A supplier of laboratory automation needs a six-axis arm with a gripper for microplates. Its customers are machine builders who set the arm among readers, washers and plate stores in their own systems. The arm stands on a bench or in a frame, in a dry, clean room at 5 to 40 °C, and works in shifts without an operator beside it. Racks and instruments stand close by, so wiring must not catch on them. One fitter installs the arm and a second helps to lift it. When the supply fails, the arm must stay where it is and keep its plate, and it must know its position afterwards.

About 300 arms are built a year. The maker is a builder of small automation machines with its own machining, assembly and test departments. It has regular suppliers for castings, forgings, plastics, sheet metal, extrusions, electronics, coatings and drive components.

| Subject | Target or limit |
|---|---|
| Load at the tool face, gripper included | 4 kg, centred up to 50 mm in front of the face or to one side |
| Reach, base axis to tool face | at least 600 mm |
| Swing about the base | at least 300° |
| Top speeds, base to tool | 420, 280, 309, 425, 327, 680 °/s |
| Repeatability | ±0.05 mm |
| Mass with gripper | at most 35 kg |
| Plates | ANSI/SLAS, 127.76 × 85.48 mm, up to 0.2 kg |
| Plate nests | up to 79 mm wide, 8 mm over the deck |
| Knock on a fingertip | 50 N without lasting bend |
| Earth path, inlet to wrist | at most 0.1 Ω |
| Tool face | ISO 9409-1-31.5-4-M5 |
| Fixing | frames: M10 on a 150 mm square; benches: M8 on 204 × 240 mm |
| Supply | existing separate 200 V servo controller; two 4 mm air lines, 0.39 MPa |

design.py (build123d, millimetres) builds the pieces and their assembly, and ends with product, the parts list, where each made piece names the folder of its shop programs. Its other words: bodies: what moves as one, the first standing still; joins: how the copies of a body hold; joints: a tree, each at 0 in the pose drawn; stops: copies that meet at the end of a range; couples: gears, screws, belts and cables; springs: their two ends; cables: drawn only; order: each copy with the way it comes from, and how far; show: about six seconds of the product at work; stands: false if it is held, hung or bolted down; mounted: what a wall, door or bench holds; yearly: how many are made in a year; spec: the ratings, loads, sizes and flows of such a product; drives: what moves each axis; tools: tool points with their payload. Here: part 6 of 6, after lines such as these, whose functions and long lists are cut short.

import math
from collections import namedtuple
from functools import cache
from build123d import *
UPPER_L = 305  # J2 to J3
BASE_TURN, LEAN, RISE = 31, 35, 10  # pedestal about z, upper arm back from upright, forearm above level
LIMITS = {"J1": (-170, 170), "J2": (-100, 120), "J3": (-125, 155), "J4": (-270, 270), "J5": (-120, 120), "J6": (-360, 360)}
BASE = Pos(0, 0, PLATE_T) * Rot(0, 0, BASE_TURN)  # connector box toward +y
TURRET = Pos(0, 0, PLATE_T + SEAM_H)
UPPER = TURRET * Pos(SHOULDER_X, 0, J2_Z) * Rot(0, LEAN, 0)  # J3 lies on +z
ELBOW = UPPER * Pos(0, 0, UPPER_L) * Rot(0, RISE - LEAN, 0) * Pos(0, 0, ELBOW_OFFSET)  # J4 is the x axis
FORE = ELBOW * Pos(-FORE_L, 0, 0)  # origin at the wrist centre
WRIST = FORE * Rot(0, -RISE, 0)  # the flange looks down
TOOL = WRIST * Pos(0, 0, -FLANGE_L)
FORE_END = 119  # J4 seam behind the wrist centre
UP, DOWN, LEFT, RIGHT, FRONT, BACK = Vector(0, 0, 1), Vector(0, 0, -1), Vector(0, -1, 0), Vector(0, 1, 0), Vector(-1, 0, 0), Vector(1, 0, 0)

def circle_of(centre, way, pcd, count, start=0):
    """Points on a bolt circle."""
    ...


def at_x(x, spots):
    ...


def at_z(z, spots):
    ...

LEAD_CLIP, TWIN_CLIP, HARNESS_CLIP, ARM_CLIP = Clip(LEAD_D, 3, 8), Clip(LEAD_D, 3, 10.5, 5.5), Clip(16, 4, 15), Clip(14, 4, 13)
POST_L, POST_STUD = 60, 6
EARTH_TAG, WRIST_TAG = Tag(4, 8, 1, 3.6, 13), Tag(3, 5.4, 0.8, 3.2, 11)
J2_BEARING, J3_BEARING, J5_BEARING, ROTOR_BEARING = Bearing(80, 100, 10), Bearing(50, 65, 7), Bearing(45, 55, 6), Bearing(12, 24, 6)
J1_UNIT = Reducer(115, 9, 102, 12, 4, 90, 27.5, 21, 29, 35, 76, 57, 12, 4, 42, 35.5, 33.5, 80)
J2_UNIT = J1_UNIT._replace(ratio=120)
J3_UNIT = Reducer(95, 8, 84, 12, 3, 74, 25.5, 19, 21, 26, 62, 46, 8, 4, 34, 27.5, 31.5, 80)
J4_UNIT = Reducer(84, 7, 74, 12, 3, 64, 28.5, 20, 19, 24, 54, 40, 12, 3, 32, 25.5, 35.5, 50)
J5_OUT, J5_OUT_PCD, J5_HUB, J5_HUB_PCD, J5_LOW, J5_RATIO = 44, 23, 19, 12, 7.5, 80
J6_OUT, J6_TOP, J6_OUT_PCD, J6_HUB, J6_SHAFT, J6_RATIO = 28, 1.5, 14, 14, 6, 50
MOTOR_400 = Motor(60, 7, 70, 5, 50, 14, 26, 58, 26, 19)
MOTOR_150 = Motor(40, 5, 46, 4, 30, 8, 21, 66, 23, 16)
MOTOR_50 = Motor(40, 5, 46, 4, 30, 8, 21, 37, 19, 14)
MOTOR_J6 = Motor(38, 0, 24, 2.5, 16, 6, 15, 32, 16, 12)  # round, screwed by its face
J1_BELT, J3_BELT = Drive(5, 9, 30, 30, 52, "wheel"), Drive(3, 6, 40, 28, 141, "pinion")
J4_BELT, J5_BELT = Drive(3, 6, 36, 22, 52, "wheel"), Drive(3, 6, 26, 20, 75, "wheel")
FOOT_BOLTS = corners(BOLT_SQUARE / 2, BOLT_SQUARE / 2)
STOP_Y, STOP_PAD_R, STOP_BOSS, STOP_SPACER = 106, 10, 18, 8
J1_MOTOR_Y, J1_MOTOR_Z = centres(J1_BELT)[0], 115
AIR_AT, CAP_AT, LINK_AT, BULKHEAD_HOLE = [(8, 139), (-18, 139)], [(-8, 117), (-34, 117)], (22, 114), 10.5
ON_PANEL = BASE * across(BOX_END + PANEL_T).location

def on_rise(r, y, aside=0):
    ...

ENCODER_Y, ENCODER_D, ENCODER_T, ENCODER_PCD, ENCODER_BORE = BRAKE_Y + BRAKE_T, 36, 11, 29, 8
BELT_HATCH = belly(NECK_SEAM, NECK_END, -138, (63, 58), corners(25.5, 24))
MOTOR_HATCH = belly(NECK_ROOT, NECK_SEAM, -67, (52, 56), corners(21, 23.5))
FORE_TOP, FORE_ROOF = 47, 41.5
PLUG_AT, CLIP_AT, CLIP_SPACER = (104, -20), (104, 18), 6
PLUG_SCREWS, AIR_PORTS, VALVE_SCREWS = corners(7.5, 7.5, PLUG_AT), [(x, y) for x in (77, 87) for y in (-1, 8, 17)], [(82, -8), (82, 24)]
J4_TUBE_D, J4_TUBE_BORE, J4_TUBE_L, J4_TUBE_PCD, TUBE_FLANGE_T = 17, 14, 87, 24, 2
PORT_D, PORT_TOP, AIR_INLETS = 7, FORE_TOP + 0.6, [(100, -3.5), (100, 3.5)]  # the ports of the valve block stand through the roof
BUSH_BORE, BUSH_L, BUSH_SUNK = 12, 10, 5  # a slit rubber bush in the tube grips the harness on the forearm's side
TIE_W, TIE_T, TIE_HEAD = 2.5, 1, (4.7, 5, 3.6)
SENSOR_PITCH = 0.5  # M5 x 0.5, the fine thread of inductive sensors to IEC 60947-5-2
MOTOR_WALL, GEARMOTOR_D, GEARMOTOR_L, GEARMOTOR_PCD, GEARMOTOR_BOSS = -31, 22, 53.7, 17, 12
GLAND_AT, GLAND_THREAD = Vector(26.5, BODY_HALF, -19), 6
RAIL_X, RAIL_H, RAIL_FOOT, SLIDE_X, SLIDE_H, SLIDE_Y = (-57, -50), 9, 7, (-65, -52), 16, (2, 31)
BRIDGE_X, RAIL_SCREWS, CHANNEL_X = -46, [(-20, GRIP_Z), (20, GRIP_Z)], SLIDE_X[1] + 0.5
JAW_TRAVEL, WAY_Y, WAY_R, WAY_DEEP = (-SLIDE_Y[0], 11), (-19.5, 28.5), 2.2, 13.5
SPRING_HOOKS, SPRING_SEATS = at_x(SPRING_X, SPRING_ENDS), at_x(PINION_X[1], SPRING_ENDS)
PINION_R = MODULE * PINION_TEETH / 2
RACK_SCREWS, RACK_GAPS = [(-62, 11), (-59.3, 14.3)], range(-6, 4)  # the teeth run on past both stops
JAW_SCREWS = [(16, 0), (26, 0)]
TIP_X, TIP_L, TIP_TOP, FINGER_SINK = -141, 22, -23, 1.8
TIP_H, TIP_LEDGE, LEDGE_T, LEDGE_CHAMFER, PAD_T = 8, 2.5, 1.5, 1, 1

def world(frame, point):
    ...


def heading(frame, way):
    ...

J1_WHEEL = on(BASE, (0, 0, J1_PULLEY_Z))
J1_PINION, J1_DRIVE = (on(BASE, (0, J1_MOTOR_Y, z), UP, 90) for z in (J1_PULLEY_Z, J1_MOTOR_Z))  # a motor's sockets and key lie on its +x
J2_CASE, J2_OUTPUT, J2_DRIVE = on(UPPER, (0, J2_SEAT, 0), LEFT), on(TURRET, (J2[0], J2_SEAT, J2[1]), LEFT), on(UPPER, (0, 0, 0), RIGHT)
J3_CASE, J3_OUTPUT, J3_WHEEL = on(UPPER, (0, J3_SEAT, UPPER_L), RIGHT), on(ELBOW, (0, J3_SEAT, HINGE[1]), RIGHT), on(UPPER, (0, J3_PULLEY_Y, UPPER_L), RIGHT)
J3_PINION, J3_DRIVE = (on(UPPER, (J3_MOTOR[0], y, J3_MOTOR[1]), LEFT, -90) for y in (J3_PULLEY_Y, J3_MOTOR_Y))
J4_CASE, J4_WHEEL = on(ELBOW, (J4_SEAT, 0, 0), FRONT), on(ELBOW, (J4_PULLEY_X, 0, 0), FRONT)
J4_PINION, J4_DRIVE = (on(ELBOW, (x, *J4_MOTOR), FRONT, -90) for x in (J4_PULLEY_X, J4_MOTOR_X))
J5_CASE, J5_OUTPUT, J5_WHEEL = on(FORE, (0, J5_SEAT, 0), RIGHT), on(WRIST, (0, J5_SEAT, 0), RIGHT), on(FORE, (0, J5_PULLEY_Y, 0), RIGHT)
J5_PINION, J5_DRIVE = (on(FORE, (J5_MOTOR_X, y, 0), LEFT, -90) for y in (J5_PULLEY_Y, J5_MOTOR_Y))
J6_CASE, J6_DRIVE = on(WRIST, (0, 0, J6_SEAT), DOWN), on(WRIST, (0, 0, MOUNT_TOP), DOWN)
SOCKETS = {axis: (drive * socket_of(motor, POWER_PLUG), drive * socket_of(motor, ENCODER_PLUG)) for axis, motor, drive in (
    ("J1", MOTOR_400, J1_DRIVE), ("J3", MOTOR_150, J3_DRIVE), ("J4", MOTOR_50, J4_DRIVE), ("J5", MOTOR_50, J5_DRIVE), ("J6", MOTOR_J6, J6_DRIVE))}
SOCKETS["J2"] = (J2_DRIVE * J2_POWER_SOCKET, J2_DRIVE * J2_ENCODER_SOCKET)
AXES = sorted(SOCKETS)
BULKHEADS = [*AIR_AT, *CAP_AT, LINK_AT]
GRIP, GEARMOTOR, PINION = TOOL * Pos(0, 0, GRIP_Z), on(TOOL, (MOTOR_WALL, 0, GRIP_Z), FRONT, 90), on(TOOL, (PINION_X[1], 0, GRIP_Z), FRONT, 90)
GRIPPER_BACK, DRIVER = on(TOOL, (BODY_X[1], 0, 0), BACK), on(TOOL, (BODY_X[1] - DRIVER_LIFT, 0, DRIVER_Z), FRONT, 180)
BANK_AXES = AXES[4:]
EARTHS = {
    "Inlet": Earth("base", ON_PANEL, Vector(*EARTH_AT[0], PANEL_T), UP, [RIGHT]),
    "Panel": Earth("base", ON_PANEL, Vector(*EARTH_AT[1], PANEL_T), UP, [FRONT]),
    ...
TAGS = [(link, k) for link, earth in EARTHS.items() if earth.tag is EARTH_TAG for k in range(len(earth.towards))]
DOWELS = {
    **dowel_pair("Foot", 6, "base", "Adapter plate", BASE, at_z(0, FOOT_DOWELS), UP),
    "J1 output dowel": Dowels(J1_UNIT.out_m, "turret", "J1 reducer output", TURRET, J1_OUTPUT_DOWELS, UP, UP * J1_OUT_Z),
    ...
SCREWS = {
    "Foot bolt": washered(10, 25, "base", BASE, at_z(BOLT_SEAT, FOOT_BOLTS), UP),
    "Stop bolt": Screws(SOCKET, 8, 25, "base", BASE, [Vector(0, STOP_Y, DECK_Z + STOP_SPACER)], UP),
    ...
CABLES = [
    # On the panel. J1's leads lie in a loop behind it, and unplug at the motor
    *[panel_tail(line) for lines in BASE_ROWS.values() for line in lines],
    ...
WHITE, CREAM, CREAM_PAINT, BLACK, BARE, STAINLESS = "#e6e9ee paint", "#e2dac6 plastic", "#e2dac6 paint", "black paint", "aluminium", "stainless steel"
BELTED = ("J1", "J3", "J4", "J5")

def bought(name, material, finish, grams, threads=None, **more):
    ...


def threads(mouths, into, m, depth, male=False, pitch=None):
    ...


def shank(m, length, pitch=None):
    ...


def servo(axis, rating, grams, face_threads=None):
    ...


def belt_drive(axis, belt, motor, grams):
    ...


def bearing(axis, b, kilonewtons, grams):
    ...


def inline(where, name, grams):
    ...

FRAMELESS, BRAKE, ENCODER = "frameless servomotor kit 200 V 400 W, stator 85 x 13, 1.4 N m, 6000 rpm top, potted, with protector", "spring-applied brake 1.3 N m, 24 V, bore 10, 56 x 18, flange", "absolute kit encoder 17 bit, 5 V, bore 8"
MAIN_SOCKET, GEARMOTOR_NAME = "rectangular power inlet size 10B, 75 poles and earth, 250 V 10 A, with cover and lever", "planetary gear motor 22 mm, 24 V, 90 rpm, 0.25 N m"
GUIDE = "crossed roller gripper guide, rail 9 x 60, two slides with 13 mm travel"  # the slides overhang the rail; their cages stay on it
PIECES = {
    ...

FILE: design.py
    **servo("J1", "400 W, 1.27 N m", (950, 300, 400, 50)), **servo("J3", "150 W, 0.48 N m", (430, 140, 160, 20)), **servo("Wrist", "50 W, 0.16 N m", (260, 80, 140, 20)),
    **servo("J6", "50 W, 0.16 N m, round", (180, 60, 95, 15), threads(circle_of((0, 0, 0), UP, MOTOR_J6.pcd, 4, 45), DOWN, MOTOR_J6.m, 5)),
    **belt_drive("J1", J1_BELT, MOTOR_400, (9, 38, 58)), **belt_drive("J3", J3_BELT, MOTOR_150, (6, 16, 14)),
    **belt_drive("J4", J4_BELT, MOTOR_50, (2, 13, 10)), **belt_drive("J5", J5_BELT, MOTOR_50, (3, 7, 9)),
    **bearing("J2", J2_BEARING, 15, (89, 62)), **bearing("J3", J3_BEARING, 6.1, (30, 21)), **bearing("J5", J5_BEARING, 2.6, (15, 10)),
    "Rotor bearing inner ring": {"bought": "BEARING 6901"}, "Rotor bearing outer ring": {"bought": "BEARING 6901"},
    "J2 motor stator": bought(FRAMELESS, "laminated silicon steel", "copper", 332), "J2 motor rotor": bought(FRAMELESS, "steel ring with neodymium magnets", "nickel", 120),
    "J2 brake": bought(BRAKE, "steel", "zinc steel", 240, threads(circle_of((0, 0, ENCODER_Y), UP, ENCODER_PCD, 2, 90), DOWN, 2.5, 6)), "J2 brake disc": bought(BRAKE, "steel", "steel", 25),
    "J2 encoder": bought(ENCODER, "PBT", "black plastic", 15), "J2 encoder hub": bought(ENCODER, "aluminium", BARE, 5),
    "Foot washer": {"bought": "ISO7089 M10", "finish": STAINLESS}, "Earth washer": {"bought": "ISO7089 M4"}, "Bulkhead nut": {"bought": "ISO4035 M10x1"},
    **{f"{axis} plate washer": {"bought": f"ISO7089 M{SCREWS[axis + ' plate screw'].m}"} for axis in BELTED},
    "Harness post": bought(f"male-female hexagon standoff M4 x {POST_L} + {POST_STUD}, 7 across flats, brass", "brass", "brass", 21, shank(4, POST_STUD) + threads([UP * POST_L], DOWN, 4, 8)),
    "Stop sleeve": bought(f"steel spacer sleeve M8 x {STOP_SPACER}, outside 13", "steel", STAINLESS, 5),
    "Battery board spacer": bought("aluminium round spacer M3 x 11, plain, outside 6", "aluminium", BARE, 0.6),
    "Lead clip spacer": bought(f"aluminium round spacer M3 x {CLIP_SPACER}, plain, outside 6", "aluminium", BARE, 0.3),
    "Driver board spacer": bought("aluminium round spacer M2.5 x 3, plain, outside 5", "aluminium", BARE, 0.1),
    "Main connector": bought(MAIN_SOCKET, "aluminium", "grey paint", 200), "Main connector cap": bought(MAIN_SOCKET, "PA6", "black plastic", 60),
    "Power plug": bought("angled motor power connector, 6 poles, 250 V 5 A, keyed, latched, with cable clamp", "PBT", "black plastic", 2),
    "Encoder plug": bought("angled encoder connector, 7 poles, screened, keyed, latched, with cable clamp", "PBT", "black plastic", 1.2),
    "J2 power socket": bought("motor power receptacle, 6 poles, 250 V 5 A, keyed, flange mount", "PBT", "black plastic", 2),
    **inline("Base", "in-line connector pair, 48 poles, 250 V 5 A, keyed to coding A, latched", (7, 6)),
    **inline("Base signal", "in-line connector pair, 48 poles, 250 V 5 A, keyed to coding B, latched", (7, 6)),
    **inline("Elbow", "slim in-line connector pair 8 mm, 7 poles, 250 V 4 A, keyed to coding A, latched", (0.8, 0.7)),
    **inline("Elbow signal", "slim in-line connector pair 8 mm, 7 poles, 250 V 4 A, keyed to coding B, latched", (0.8, 0.7)),
    **inline("User line", "slim in-line connector pair 8 mm, 10 poles, 50 V 2 A, keyed to coding C, latched", (0.8, 0.7)),
    "Ferrite": bought("snap-on ferrite core for 3.5 mm cable", "PA6", "black plastic", 16),
    "User connector": bought("circular power inlet 24 V, shell 20, 17 poles, with plug and cable clamp", "aluminium", "nickel", 130),
    "Air fitting": bought("bulkhead push-in fitting for 4 mm tube, M10 x 1", "brass", "brass", 28, shank(10, 14, 1)),
    "Capped socket": bought("panel socket M10 x 1, 8 poles, with cap", "PA6", "black plastic", 8, shank(10, 12, 1)),
    "Link plug": bought("panel socket M10 x 1, 10 poles, with angled plug", "zinc", "nickel", 30, shank(10, 12, 1)),
    "Valve block": bought("manifold with two 5/2 solenoid valves 24 V 0.5 W, six M5 ports, two push-in inlets 4 mm", "aluminium", BARE, 60,
                          threads(at_z(FORE_ROOF, VALVE_SCREWS), DOWN, 3, 6) + threads(at_z(PORT_TOP, AIR_PORTS), DOWN, 5, 5)),
    "Port plug": bought("hexagon port plug M5 with sealing ring", "brass", "nickel", 2, shank(5, 4)),
    "User plug": bought("circular connector 10 poles, flange socket with angled plug", "PBT", "black plastic", 22),
    **{name: bought(f"nylon P-clip cable clamp {clip.d} mm, M{clip.m}", "PA6", "white plastic", grams)
       for name, clip, grams in (("Lead clip", LEAD_CLIP, 0.3), ("Harness clip", HARNESS_CLIP, 0.9), ("Arm cable clip", ARM_CLIP, 0.7))},
    "Wrist clip": bought(f"nylon flat cable clamp {TWIN_CLIP.d + TWIN_CLIP.wider} x {TWIN_CLIP.d} mm, M{TWIN_CLIP.m}", "PA6", "white plastic", 0.4),
    "Flat cable clamp": bought("self-adhesive flat cable clamp 23 x 20", "PA6", "grey plastic", 2),
    "Harness bush": bought(f"slit rubber sleeve {J4_TUBE_BORE} x {BUSH_BORE} x {BUSH_L}", "rubber", "black rubber", 0.5),
    "Tip pad": bought(f"self-adhesive nitrile rubber pad {TIP_L} x 6 x {PAD_T}", "rubber", "black rubber", 0.2),
    **{name: bought(f"ring terminal M{tag.m} for 1.5 mm2", "copper", "tin", grams) for name, tag, grams in (("Earth terminal", EARTH_TAG, 1), ("Wrist earth terminal", WRIST_TAG, 0.6))},
    "Cable tie": bought(f"cable tie {TIE_W} x 100, nylon, 80 N", "PA6", "white plastic", 0.3, flexible=True),
    "Cable gland": bought("cable gland M8 for 3 to 5 mm cable", "PA6", "black plastic", 2, shank(8, GLAND_THREAD)),
    "Grommet": bought("rubber grommet for a 6 mm hole, 6 x 3, 4 mm panel", "rubber", "black rubber", 0.2),
    "Gearmotor": bought(GEARMOTOR_NAME, "steel", "steel", 85, threads(circle_of((0, 0, 0), UP, GEARMOTOR_PCD, 4, 45), DOWN, 2.5, 4)), "Gearmotor shaft": bought(GEARMOTOR_NAME, "steel", "steel", 2),
    "Jaw rail": bought(GUIDE, "stainless steel 420", "ground steel", 24, threads([Vector(RAIL_X[1], y, 0) for y, _ in RAIL_SCREWS], FRONT, 2.5, 5)),
    "Jaw slide": bought(GUIDE, "stainless steel 420", "ground steel", 35, threads(at_x(SLIDE_X[0], JAW_SCREWS), BACK, 4, 6) + threads(at_z(SLIDE_H / 2, RACK_SCREWS), DOWN, 2, 4)),
    "Jaw sensor": bought(f"inductive proximity sensor M5 x {SENSOR_PITCH}, 24 V, range 1.5 mm", "stainless steel 303", STAINLESS, 2, shank(5, 10, SENSOR_PITCH)),
    "Teach probe": bought("touch probe switch M6, 24 V", "stainless steel 303", STAINLESS, 6, shank(6, 4)),
    "Code reader": bought("bar code reader module 24 V 0.5 W", "zinc", "dark grey paint", 10),
}


def copies(*names):
    """A name stands for its first copy, or for all of a row of screws or dowels; (name, count) for several."""
    counts = {**{name: len(s.seats) for name, s in SCREWS.items()}, **{name: len(pin.middles) for name, pin in DOWELS.items()}}
    rows = [name if isinstance(name, tuple) else (name, counts.get(name, 1)) for name in names]
    return [copy for name, count in rows for copy in ([name] if name.split("-")[-1].isdigit() else [f"{name}-{k + 1}" for k in range(count)])]


def motor_parts(axis, copy=1, turning=True):
    return [f"{axis} motor {part}-{copy}" for part in ("stator", "brake", "encoder", "rotor")[:3 + turning]]


def reducer_parts(axis):
    return [f"{axis} reducer housing", f"{axis} reducer output", f"{axis} wave generator"]


def rings(axis):
    return [f"{axis} bearing inner ring", f"{axis} bearing outer ring"]


def plugs(axis):
    return [f"{kind} plug-{AXES.index(axis) + 1}" for kind in ("Power", "Encoder")]


def plate_washers(axis):
    return f"{axis} plate washer", len(SCREWS[f"{axis} plate screw"].seats)


def tags(*links):
    return [f"Earth terminal-{k + 1}" for k, (link, _) in enumerate(TAGS) if link in links]


def inline_pair(where, copy=1):
    return [f"{where} {half}-{copy}" for half in ("receptacle", "plug")]


BANK_PAIRS = [*[inline_pair(where, k + 1) for where in ("Elbow signal", "Elbow") for k in range(len(BANK_AXES))], inline_pair("User line")]
LINKS = {
    "base": ["Adapter plate", "Pedestal"],
    "turret": ["Turret", "Turret cheek", "Short shoulder cover", "Long shoulder cover", "Floor cover", "J1 cable tube", "J1 reducer output", "J2 reducer output",
               "J2 bearing outer ring", "Harness clip-2", *tags("Turret")],
    "upper arm": ["Upper arm", "Upper arm cheek", "Left elbow cover", "Right elbow cover", "Hatch", "Shoulder ring", "J2 bearing inner ring", "J2 reducer housing",
                  "J2 motor stator", "J2 end shield", "Rotor bearing outer ring", "J2 brake", "J2 encoder", "J3 reducer housing", "J3 belt", "J3 motor plate", *motor_parts("J3", 1, False),
                  "J3 bearing outer ring", "Arm cable clip-1", plate_washers("J3"), "J2 power socket", *plugs("J2"), *plugs("J3"),
                  "Harness bridge", "Harness clip-3", *tags("Arm"), *[half for pair in BANK_PAIRS for half in pair]],
    "elbow": ["Elbow housing", "Elbow neck", "Elbow ring", "J3 bearing inner ring", "J3 reducer output", "Belt hatch", ("Flat cable clamp", 2), "J4 reducer housing", "J4 belt", "J4 motor plate",
              *motor_parts("Wrist", 1, False), plate_washers("J4"), "Arm cable clip-2", *plugs("J4"), "Motor hatch", *tags("Elbow")],
    "forearm": ["Forearm", "Left forearm cover", "Right forearm cover", "J4 reducer output", "J4 cable tube", "Window plate", "Valve block", ("Port plug", len(AIR_PORTS)), "User plug", "Lead clip",
                "J5 reducer housing", "J5 belt", "Motor plate", *motor_parts("Wrist", 2, False), "J5 bearing outer ring", plate_washers("J5"), "Harness bush", "Lead clip spacer", "Wrist clip", *plugs("J5"),
                *tags("Forearm")],
    "wrist": ["Wrist drum", "Wrist lid", "J5 reducer output", "Wrist journal", "J5 bearing inner ring", "J6 motor mount", *motor_parts("J6", 1, False), "J6 reducer housing", *plugs("J6"),
              "Lead bracket", "Cable tie", "Wrist earth terminal"],
    "hand": ["J6 reducer output", "Tool flange", "Gripper adapter", "Gripper body", "Gripper nose", "Gripper back", "Cable gland", "Grommet", "Driver board", ("Driver board spacer", 2),
             "Gearmotor", "Jaw rail", ("Jaw sensor", 2), "Teach probe", "Code reader", "Flat cable clamp-3", "Closing spring"],
    **{f"{axis} input": [f"{axis} wave generator", f"{axis} input pulley"] for axis in BELTED},
    "J1 rotor": ["J1 motor rotor", "J1 motor pulley", "J1 motor key"],
    "J2 rotor": ["J2 wave generator", "J2 rotor shaft", "J2 motor rotor", "Rotor bearing inner ring", "J2 brake disc", "J2 encoder hub"],
    "J3 rotor": ["J3 motor rotor", "J3 motor pulley", "Motor key-1"],
    "J4 rotor": ["Wrist motor rotor-1", "J4 motor pulley", "Motor key-2"],
    "J5 rotor": ["Wrist motor rotor-2", "J5 motor pulley", "Motor key-3"],
    "J6 rotor": ["J6 motor rotor", "J6 wave generator"],
    "pinion": ["Gearmotor shaft", "Pinion"],
    "right jaw": ["Right jaw", "Jaw slide-1", "Rack-1", "Finger-1", "Finger tip-1", "Tip pad-1", "Flag-1"],
    "left jaw": ["Left jaw", "Jaw slide-2", "Rack-2", "Finger-2", "Finger tip-2", "Tip pad-2", "Flag-2"],
}


def hinge(name, carrier, moves, frame, point=(0, 0, 0), way=UP, limits=None, pose=0):
    """Limits are the controller's; the range counts from the pose."""
    joint = {"name": name, "type": "hinge", "on": carrier, "moves": moves, "at": world(frame, point), "axis": heading(frame, way)}
    return {**joint, "range": [limit - pose for limit in limits]} if limits else joint


def geared(axis, ratio, follower="input"):
    return {"follows": f"{axis} {follower}", "drive": axis, "ratio": ratio, "between": copies(f"{axis} wave generator", f"{axis} reducer output"), "unit": True}


def belted(axis):
    return {"follows": f"{axis} rotor", "drive": f"{axis} input", "between": copies(f"{axis} motor pulley", f"{axis} input pulley"), "belt": f"{axis} belt-1"}


def drive(joint, motor, copy, rated, peak, speed):
    return {"joint": joint, "by": [f"{motor} motor stator-{copy}", f"{motor} motor rotor-{copy}"], "rated": rated, "peak": peak, "speed": speed, "brake": True}


def put(frame, way, travel, *names):
    return {"put": copies(*names), "from": heading(frame, way), "travel": travel}


def first(*names):
    return {"put": copies(*names)}


def fasten(*names):
    return [put(SCREWS[name].frame, SCREWS[name].way, SCREWS[name].length + 60, name) for name in names]


def press(*names):
    return [put(DOWELS[name].frame, DOWELS[name].way, 25, name) for name in names]


def plug_in(axis, *onward):
    """Each plug comes straight out of its socket, and where a wall is near, then moves aside."""
    return [{"put": [plug], "path": [heading(socket, UP * 5), *onward]} if onward else put(socket, UP, 50, plug) for plug, socket in zip(plugs(axis), SOCKETS[axis])]


def group(name, steps, frame, *moves):
    """Built aside, then brought in by straight moves, given from its place outward."""
    way = {"path": [heading(frame, move) for move in moves]} if len(moves) > 1 else {"from": heading(frame, moves[0].normalized()), "travel": moves[0].length}
    return [{"group": name, "steps": steps}, {"put": ["@" + name], **way}]


def lay_belt(axis):
    # The slack belt is hooked round the flanged pulley while the plain one is still out. The motor's plate is drawn back and its screws are tightened last.
    return {"put": copies(f"{axis} belt"), "in_place": "wound"}


def plate_steps(axis):
    s = SCREWS[f"{axis} plate screw"]
    return [put(s.frame, s.way, 20, plate_washers(axis)), *fasten(f"{axis} plate screw")]


def motor_steps(axis, motor, copy, plate, key, frame):
    return [first(*motor_parts(motor, copy)), put(frame, BACK, 20, key), put(frame, UP, 40, plate), *fasten(f"{axis} motor screw"), put(frame, UP, 30, f"{axis} motor pulley"),
            *fasten(f"{axis} set screw")]


def wheel_steps(axis, frame):
    return [put(frame, DOWN, 20, f"{axis} input pulley"), *fasten(f"{axis} pulley screw")]


def reducer_steps(axis):
    return [first(*reducer_parts(axis)), *press(f"{axis} output dowel")]


def earth_steps(link):
    earth = EARTHS[link]
    return [*[put(earth.frame, earth.way, 70, tag) for tag in tags(link) or [f"{link} earth terminal"]], *fasten(f"{link} earth screw")]


def jaw_steps(side, name, copy):
    return [put(GRIP, FRONT, 20, f"{name} jaw"), *fasten(f"{name} jaw screw"), put(GRIP, UP, 20, f"Flag-{copy}"), *fasten(f"{name} flag screw"),
            put(GRIP, RIGHT * side, 20, f"Finger-{copy}"), *fasten(f"{name} finger screw"), put(GRIP, DOWN, 20, f"Finger tip-{copy}"), *fasten(f"{name} tip screw"),
            put(GRIP, LEFT * side, 20, f"Tip pad-{copy}")]


PANEL_STEPS = [
    first("Connector panel"), put(ON_PANEL, DOWN, 30, "Socket plate"), *fasten("Socket plate screw"),
    put(ON_PANEL, DOWN, 30, "Main connector", "Main connector cap"), put(ON_PANEL, DOWN, 30, "User connector"), *fasten("Main connector screw", "User connector screw"),
    put(ON_PANEL, DOWN, 30, ("Air fitting", 2), ("Capped socket", 2), "Link plug"), put(ON_PANEL, UP, 20, ("Bulkhead nut", len(BULKHEADS))),
    put(ON_PANEL, UP, 20, ("Battery board spacer", 4)), put(ON_PANEL, UP, 20, "Battery board"), put(ON_PANEL, UP, 30, *tags("Inlet", "Panel")), put(ON_PANEL, UP, 30, ("Earth washer", 2)),
    *fasten("Battery board screw", "Earth screw")]
PEDESTAL_STEPS = [
    first("Pedestal"), *group("J1 motor", motor_steps("J1", "J1", 1, "J1 motor plate", "J1 motor key", J1_DRIVE), BASE, LEFT * J1_MOTOR_Y, DOWN * 160), *plate_steps("J1"), lay_belt("J1"),
    *group("J1 reducer", reducer_steps("J1") + wheel_steps("J1", J1_WHEEL), BASE, UP * 70), *fasten("J1 reducer screw"), *plug_in("J1"),
    put(BASE, DOWN, 80, "Harness post"), put(BASE, DOWN, 80, "Harness clip-1"), *fasten("Base clip screw"), *[put(BASE, RIGHT, 100, *inline_pair(where)) for where in ("Base signal", "Base")],
    *group("panel", PANEL_STEPS, BASE, RIGHT * 100), *fasten("Panel screw"), put(BASE, UP, 30, "Stop sleeve"), *fasten("Stop bolt")]
ROTOR_STEPS = [first("J2 rotor shaft"), put(J2_DRIVE, UP, 70, "J2 motor rotor"), put(J2_DRIVE, UP, 50, *rings("Rotor"))]
ARM_STEPS = [
    first("Upper arm"), *press("J2 stop pin"), *group("J2 reducer", reducer_steps("J2"), UPPER, LEFT * 60), *fasten("J2 reducer screw"), put(UPPER, RIGHT, 80, "J2 motor stator"),
    *group("J2 rotor", ROTOR_STEPS, UPPER, RIGHT * 80), *fasten("Rotor shaft screw"), put(UPPER, RIGHT, 50, "J2 end shield"), *fasten("End shield screw"), put(UPPER, RIGHT, 50, "J2 power socket"),
    *fasten("Socket screw"), put(UPPER, RIGHT, 50, "J2 brake", "J2 brake disc"), *fasten("Brake screw"), put(UPPER, RIGHT, 30, "J2 encoder", "J2 encoder hub"), *fasten("Encoder screw"), *plug_in("J2"),
    put(UPPER, RIGHT, 20, "Shoulder ring"), *fasten("Shoulder ring screw"), put(UPPER, RIGHT, 20, *rings("J2")),
    *group("J3 reducer", reducer_steps("J3") + wheel_steps("J3", J3_WHEEL), UPPER, RIGHT * 130), *fasten("J3 reducer screw"), lay_belt("J3"),
    *group("J3 motor", motor_steps("J3", "J3", 1, "J3 motor plate", "Motor key-1", J3_DRIVE), UPPER, RIGHT * 130), *plate_steps("J3"), *plug_in("J3", heading(UPPER, RIGHT * 70)),
    *press("Arm dowel", "Arm diamond pin")]
NECK_STEPS = [
    first("Elbow neck"), *group("J4 motor", motor_steps("J4", "Wrist", 1, "J4 motor plate", "Motor key-2", J4_DRIVE), ELBOW, BACK * 50), *plate_steps("J4"), lay_belt("J4"),
    *group("J4 reducer", reducer_steps("J4") + wheel_steps("J4", J4_WHEEL), ELBOW, FRONT * 80), *fasten("J4 reducer screw"), *plug_in("J4"),
    put(ELBOW, BELT_HATCH.way, 20, "Belt hatch"), *fasten("Belt hatch screw"), put(ELBOW, UP, 20, "Flat cable clamp-1"), put(ELBOW, RIGHT, 20, "Flat cable clamp-2")]
FOREARM_STEPS = [
    first("Forearm"), put(FORE, FRONT, 250, "J4 cable tube"), *fasten("J4 tube screw"), put(FORE, FRONT, 180, "Harness bush"),
    put(FORE, UP, 20, "User plug"), put(FORE, UP, 20, "Lead clip spacer"), put(FORE, UP, 20, "Lead clip"), *fasten("User plug screw", "Lead clip screw")]
J6_STEPS = [first("J6 motor mount"), put(WRIST, UP, 30, *motor_parts("J6")), *fasten("J6 motor screw"), put(WRIST, DOWN, 40, *reducer_parts("J6")), *press("J6 output dowel")]
GUIDE_STEPS = [first("Jaw rail", ("Jaw slide", 2)), put(TOOL, UP, 20, "Rack-1"), put(TOOL, DOWN, 20, "Rack-2"), *fasten("Right rack screw", "Left rack screw"), *press("Rack spring pin")]
NOSE_STEPS = [first("Gripper nose"), *group("jaw guide", GUIDE_STEPS, TOOL, FRONT * 40), *fasten("Rail screw"), *press("Nose spring pin"), put(TOOL, BACK, 20, "Closing spring"),
              put(TOOL, FRONT, 20, ("Jaw sensor", 2)), *fasten("Right sensor screw", "Left sensor screw")]
BACK_STEPS = [first("Gripper back"), put(GRIPPER_BACK, UP, 20, "Grommet"), put(DRIVER, UP, 20, ("Driver board spacer", 2)), put(DRIVER, UP, 20, "Driver board"), *fasten("Driver board screw")]
GRIPPER_STEPS = [
    first("Gripper body"), put(TOOL, BACK, 90, "Gearmotor", "Gearmotor shaft"), *fasten("Gearmotor screw"), put(TOOL, FRONT, 20, "Pinion"), *fasten("Pinion set screw"),
    *press("Nose dowel", "Nose diamond pin"), *group("nose", NOSE_STEPS, TOOL, FRONT * 30), *fasten("Nose screw"),
    *jaw_steps(1, "Right", 1), *jaw_steps(-1, "Left", 2), put(TOOL, DOWN, 20, "Teach probe"), put(TOOL, DOWN, 20, "Code reader"), *fasten("Reader screw"),
    put(TOOL, RIGHT, 20, "Cable gland", "Flat cable clamp-3"), *group("gripper back", BACK_STEPS, TOOL, BACK * 30), *fasten("Gripper back screw")]
ORDER = [
    first("Adapter plate"), *press("Foot dowel", "Foot diamond pin"), *group("pedestal", PEDESTAL_STEPS, BASE, UP * 40), put(BASE, RIGHT, 30, "Ferrite"),
    *[{"put": [f"Foot washer-{k + 1}"], "path": [heading(BASE, UP * 15), heading(BASE, BACK * x)]} for k, (x, _) in enumerate(FOOT_BOLTS)], *fasten("Foot bolt"),
    put(TURRET, UP, 50, "Turret"), *fasten("J1 output screw"), put(TURRET, UP, 140, "J1 cable tube"), *fasten("J1 tube screw"),
    *earth_steps("Turret"), put(TURRET, UP, 30, "Floor cover"), *fasten("Floor cover screw"),
    *group("upper arm", ARM_STEPS, TURRET, RIGHT * 130), *fasten("J2 output screw"),
    *press("Turret dowel", "Turret diamond pin"), put(TURRET, RIGHT, 60, "Turret cheek"), *fasten("Turret cheek screw"),
    put(ELBOW, RIGHT, 120, "Elbow housing"), *fasten("J3 output screw"),
    {"put": ["Arm cable clip-2"], "path": [heading(ELBOW, RIGHT * 3), heading(ELBOW, on_rise(0, 0) - on_rise(15, 0)), heading(ELBOW, RIGHT * 60)]}, *fasten("Elbow clip screw"), *earth_steps("Elbow"),
    put(ELBOW, RIGHT, 20, "Elbow ring"), *fasten("Elbow ring screw", "J3 stop screw"), put(ELBOW, RIGHT, 20, *rings("J3")),
    put(UPPER, RIGHT, 50, "Upper arm cheek"), *fasten("Arm cheek screw"), *press("Neck dowel", "Neck diamond pin"), *group("neck", NECK_STEPS, ELBOW, FRONT * 90), *fasten("Neck screw"),
    put(ELBOW, MOTOR_HATCH.way, 20, "Motor hatch"), put(ELBOW, MOTOR_HATCH.way, 50, "Motor hatch screw"),
    *group("forearm", FOREARM_STEPS, FORE, FRONT * 100), *fasten("J4 output screw"), put(FORE, FRONT, 120, "Window plate"), *fasten("Window screw"),
    {"put": copies("Valve block"), "path": [heading(FORE, DOWN * 10), heading(FORE, RIGHT * 70)]}, *fasten("Valve screw"), put(FORE, UP, 20, ("Port plug", len(AIR_PORTS))),
    *group("J5 motor", motor_steps("J5", "Wrist", 2, "Motor plate", "Motor key-3", J5_DRIVE), FORE, LEFT * 100), *plate_steps("J5"), *plug_in("J5", heading(FORE, RIGHT * 50)),
    put(WRIST, (DOWN + FRONT).normalized(), 110, "Wrist drum"), *group("J5 reducer", reducer_steps("J5"), FORE, LEFT * 40), *fasten("J5 reducer screw", "J5 output screw"),
    lay_belt("J5"), *wheel_steps("J5", J5_WHEEL), *group("journal", [first("Wrist journal"), put(WRIST, RIGHT, 20, *rings("J5"))], WRIST, RIGHT * 30),
    put(WRIST, RIGHT, 30, "Lead bracket"), *fasten("Journal screw"), {"put": copies("Cable tie"), "in_place": "tied"}, *earth_steps("Forearm"),
    *press("J5 stop pin"), put(FORE, RIGHT, 20, "Wrist clip"), *fasten("Wrist clip screw"), *group("J6 drive", J6_STEPS, WRIST, DOWN * 110), *fasten("J6 reducer screw"), *plug_in("J6"),
    *earth_steps("Wrist"), put(TOOL, DOWN, 20, "Tool flange"), *fasten("J6 output screw"),
    put(UPPER, RIGHT, 30, "Harness bridge"), *fasten("Bridge screw"), *[put(UPPER, RIGHT, 40, *pair) for pair in BANK_PAIRS], *earth_steps("Arm"),
    put(TURRET, RIGHT, 30, "Harness clip-2", "Harness clip-3"), put(UPPER, RIGHT, 30, "Arm cable clip-1"), *fasten("Turret clip screw", "Shoulder clip screw", "Arm clip screw"),
    put(TURRET, LEFT, 30, "Short shoulder cover"), put(TURRET, RIGHT, 30, "Long shoulder cover"), *fasten("Short cover screw", "Long cover screw"),
    put(UPPER, LEFT, 30, "Left elbow cover"), put(UPPER, RIGHT, 30, "Right elbow cover"), put(UPPER, BACK, 20, "Hatch"), *fasten("Left elbow cover screw", "Right elbow cover screw", "Hatch screw"),
    put(FORE, LEFT, 30, "Left forearm cover"), put(FORE, RIGHT, 30, "Right forearm cover"), put(WRIST, UP, 20, "Wrist lid"),
    *fasten("Left forearm cover screw", "Right forearm cover screw", "Wrist lid screw"),
    *group("adapter", [first("Gripper adapter"), *press("Tool dowel", "Gripper dowel", "Gripper diamond pin")], TOOL, DOWN * 20), *fasten("Tool screw"),
    *group("gripper", GRIPPER_STEPS, TOOL, DOWN * 30), *fasten("Gripper screw"),
]
JAW_RATE = math.radians(PINION_R)  # mm a degree of the pinion
GRIP_RANGE = [round(mm / JAW_RATE, 1) for mm in JAW_TRAVEL]
PLUGGED = {"J1": ("J1 motor brake", "J1 motor encoder"), "J2": ("J2 power socket", "J2 encoder"), "J3": ("J3 motor brake", "J3 motor encoder"),
           "J4": ("Wrist motor brake-1", "Wrist motor encoder-1"), "J5": ("Wrist motor brake-2", "Wrist motor encoder-2"), "J6": ("J6 motor encoder", "J6 motor encoder")}

product = {
    "name": "Six-axis plate handler arm",
    "yearly": 300,
    "pieces": PIECES,
    "bodies": {body: copies(*names, *[name for name, row in {**SCREWS, **DOWELS}.items() if row.body == body]) for body, names in LINKS.items()},

    # Glue is retaining compound, or the adhesive back of a pad or clamp. The dowels are m6 in H7, a light drive fit; J5's stop pin is m6 in P7. The motors' plugs latch.
    "joins": [[*copies(a, b), how] for a, b, how in (
        *[(pin, row.into, "press") for name, row in DOWELS.items() for pin in copies(name)],
        *[(plug, socket, "snap") for axis in AXES for plug, socket in zip(plugs(axis), PLUGGED[axis])],
        ("Harness bush", "J4 cable tube", "press"), ("Cable tie", "Lead bracket", "tie"),
        ("Tip pad-1", "Finger tip-1", "glue"), ("Tip pad-2", "Finger tip-2", "glue"),
        ("Flat cable clamp-1", "Elbow neck", "glue"), ("Flat cable clamp-2", "Elbow neck", "glue"), ("Flat cable clamp-3", "Gripper body", "glue"),
        ("J2 bearing inner ring", "Shoulder ring", "glue"), ("J3 bearing inner ring", "Elbow ring", "glue"), ("J5 bearing inner ring", "Wrist journal", "glue"),
        ("Rotor bearing inner ring", "J2 rotor shaft", "glue"), ("J2 motor stator", "Upper arm", "glue"), ("J2 motor rotor", "J2 rotor shaft", "glue"), ("J2 encoder hub", "J2 rotor shaft", "glue"),
        ("J6 wave generator", "J6 motor rotor", "glue"))],
    "joints": [
        hinge("J1", "base", "turret", TURRET, limits=LIMITS["J1"], pose=-90 - BASE_TURN),
        hinge("J2", "turret", "upper arm", UPPER, way=LEFT, limits=LIMITS["J2"], pose=-LEAN),
        hinge("J3", "upper arm", "elbow", UPPER, (0, 0, UPPER_L), LEFT, LIMITS["J3"], 90 + LEAN - RISE),
        hinge("J4", "elbow", "forearm", FORE, (FORE_END, 0, 0), FRONT, LIMITS["J4"]),
        hinge("J5", "forearm", "wrist", FORE, way=LEFT, limits=LIMITS["J5"], pose=90 + RISE),
        hinge("J6", "wrist", "hand", TOOL, way=DOWN, limits=LIMITS["J6"]),
        hinge("J1 input", "base", "J1 input", J1_WHEEL), hinge("J1 rotor", "base", "J1 rotor", J1_PINION),
        hinge("J2 rotor", "upper arm", "J2 rotor", J2_DRIVE),
        hinge("J3 input", "upper arm", "J3 input", J3_WHEEL), hinge("J3 rotor", "upper arm", "J3 rotor", J3_PINION, way=DOWN),
        hinge("J4 input", "elbow", "J4 input", J4_WHEEL), hinge("J4 rotor", "elbow", "J4 rotor", J4_PINION),
        hinge("J5 input", "forearm", "J5 input", J5_WHEEL), hinge("J5 rotor", "forearm", "J5 rotor", J5_PINION, way=DOWN),
        hinge("J6 rotor", "wrist", "J6 rotor", J6_DRIVE),
        hinge("grip", "hand", "pinion", PINION, limits=GRIP_RANGE),
        *[{"name": jaw, "type": "slide", "on": "hand", "moves": jaw, "at": world(GRIP, (SLIDE_X[1], 0, 0)), "axis": heading(GRIP, way)} for jaw, way in (("right jaw", RIGHT), ("left jaw", LEFT))],
    ],
    "stops": [{"joint": "grip", "at": at, "between": pair} for at, pair in zip(GRIP_RANGE, (["Jaw slide-1", "Jaw slide-2"], ["Rack-1", "Gripper nose-1"]))],
    "couples": [
        geared("J1", -J1_UNIT.ratio), belted("J1"), geared("J2", -J2_UNIT.ratio, "rotor"), geared("J3", J3_UNIT.ratio), belted("J3"),
        geared("J4", -J4_UNIT.ratio), belted("J4"), geared("J5", J5_RATIO), belted("J5"), geared("J6", -J6_RATIO, "rotor"),
        *[{"follows": jaw, "drive": "grip", "ratio": JAW_RATE, "between": [rack, "Pinion-1"]} for jaw, rack in (("right jaw", "Rack-1"), ("left jaw", "Rack-2"))],
    ],
    "drives": [
        drive("J1", "J1", 1, 63, 137, 420), drive("J2", "J2", 1, 87, 217, 280), drive("J3", "J3", 1, 34, 74, 309),
        drive("J4", "Wrist", 1, 9, 27, 425), drive("J5", "Wrist", 2, 7.8, 23, 327), drive("J6", "J6", 1, 3.5, 8.3, 680),
        # The board limits its current to the rated torque: 14 N a jaw. On a plate the spring adds 1.4 N a jaw, which keeps the ledges under it without power.
        {"joint": "grip", "by": ["Gearmotor-1", "Gearmotor shaft-1"], "rated": 0.25, "peak": 0.25, "speed": 540},
    ],
    "springs": [{"copy": "Closing spring-1", "from": ["hand", world(GRIP, SPRING_HOOKS[0])], "to": ["right jaw", world(GRIP, SPRING_HOOKS[1])]}],
    "tools": [{"on": "Tool flange-1", "at": world(TOOL, (0, 0, 0)), "payload_kg": 4}],
    # Rails, each fused in the controller and led through the main connector. 200 V three-phase from one servo driver an axis: J1 and J2 2.8 A (8.5 peak), J3 1.4 A (4.2),
    # J4, J5 and J6 0.6 A (1.8); the controller's stop button drops these drivers' contactor. 24 V 2 A from its brake outputs: six brakes of 0.3 A, closed without power.
    # 5 V 1 A for the six encoders, which the battery board's 3.6 V cell backs up. Each motor has a power lead and an encoder lead, each with its plug.
    # 24 V 1 A from its hand supply: two valves, and by the coiled lead the gripper's driver board with gearmotor, jaw sensors, probe and reader. These ten tool lines
    # (24 V, 0 V, open, close, four signals, two valves) run from the main connector to the link socket, outside by the link lead to the user connector, and up the user cable.
    # Main connector: 18 phases, 7 for the brakes, 12 for data, 2 for 5 V, the cell's sense line and the 10 tool lines take 50 of its 75 poles. The two capped sockets only tap brake and data lines.
    # Earth: a 1.5 mm2 wire runs from the main connector to the panel, and on from screw to screw on bare metal in turret, upper arm, elbow, forearm and wrist: 2.8 m, 0.035 ohm.
    # The panel's screws earth the pedestal, and each motor's case has its lead's earth core as well.
    # The harness is gripped in every link, and lies free between two grips: 0.32 m at J1, and in loops 0.3 at J2, 0.43 at J3, 0.35 at J4 and 0.22 at J5.
    # The panel comes 150 mm out on its service loops, to change the cell or part the plugs behind it.
    "cables": CABLES,
    # The wiring comes as three pinned and tested parts: the panel's, the arm's harness and the forearm's. The arm's is fed up through J1 and the forearm's back through J4,
    # plug by plug, and the clips are closed. A new J1 or J4 belt is slipped over the parted plugs. The order lists no cables
    "order": ORDER,
    "show": [
        {"move": {"J1": 40, "J2": 65, "J3": -15, "J5": -50, "grip": 70}, "seconds": 1.3},
        {"move": {"J2": 85, "J3": -25, "J5": -60}, "seconds": 0.7},
        {"move": {"grip": 28}, "seconds": 0.4},
        {"move": {"J2": 30, "J3": -15, "J5": -15}, "seconds": 0.8},
        {"move": {"J1": 190, "J2": 60, "J3": -30, "J5": -30, "J6": 90}, "seconds": 1.6},
        {"move": {"grip": 70}, "seconds": 0.4},
        {"move": {"J1": 60, "J2": 20, "J3": -40, "J4": 90, "J5": -70, "J6": 0}, "seconds": 1.2},
        {"move": {"J1": 0, "J2": 0, "J3": 0, "J4": 0, "J5": 0, "grip": 0}, "seconds": 1.2},
    ],
    "stands": False,
    "mounted": ["Adapter plate-1"],
    "spec": {
        "grams": 31500,
        "volts": 200,
        "flows": [{"of": "air", "bar": 3.9, "in": world(ON_PANEL, (*inlet, -16)), "out": world(FORE, (*outlet, FORE_ROOF - 6)), "bore": 2.5} for inlet, outlet in zip(AIR_AT[::-1], AIR_INLETS)],
        "mates": [["Tool flange-1", "PCD 31.5"], ["Pedestal-1", "holes 150"]],
        "work": [{"drive": "grip", "by": "motor", "out": "right jaw", "travel": 12.9, "newtons": 14, "rated": 250}],
        "loads": [{"on": "Tool flange-1", "newtons": 80}, {"on": "Finger tip-1", "newtons": 50},  # the payload at 2 g, and a knock
                  *[{"joint": joint, "newton_metres": torque} for joint, torque in (("J1", 137), ("J2", 217), ("J3", 74), ("J4", 27), ("J5", 23), ("J6", 8.3))]],
    },
}
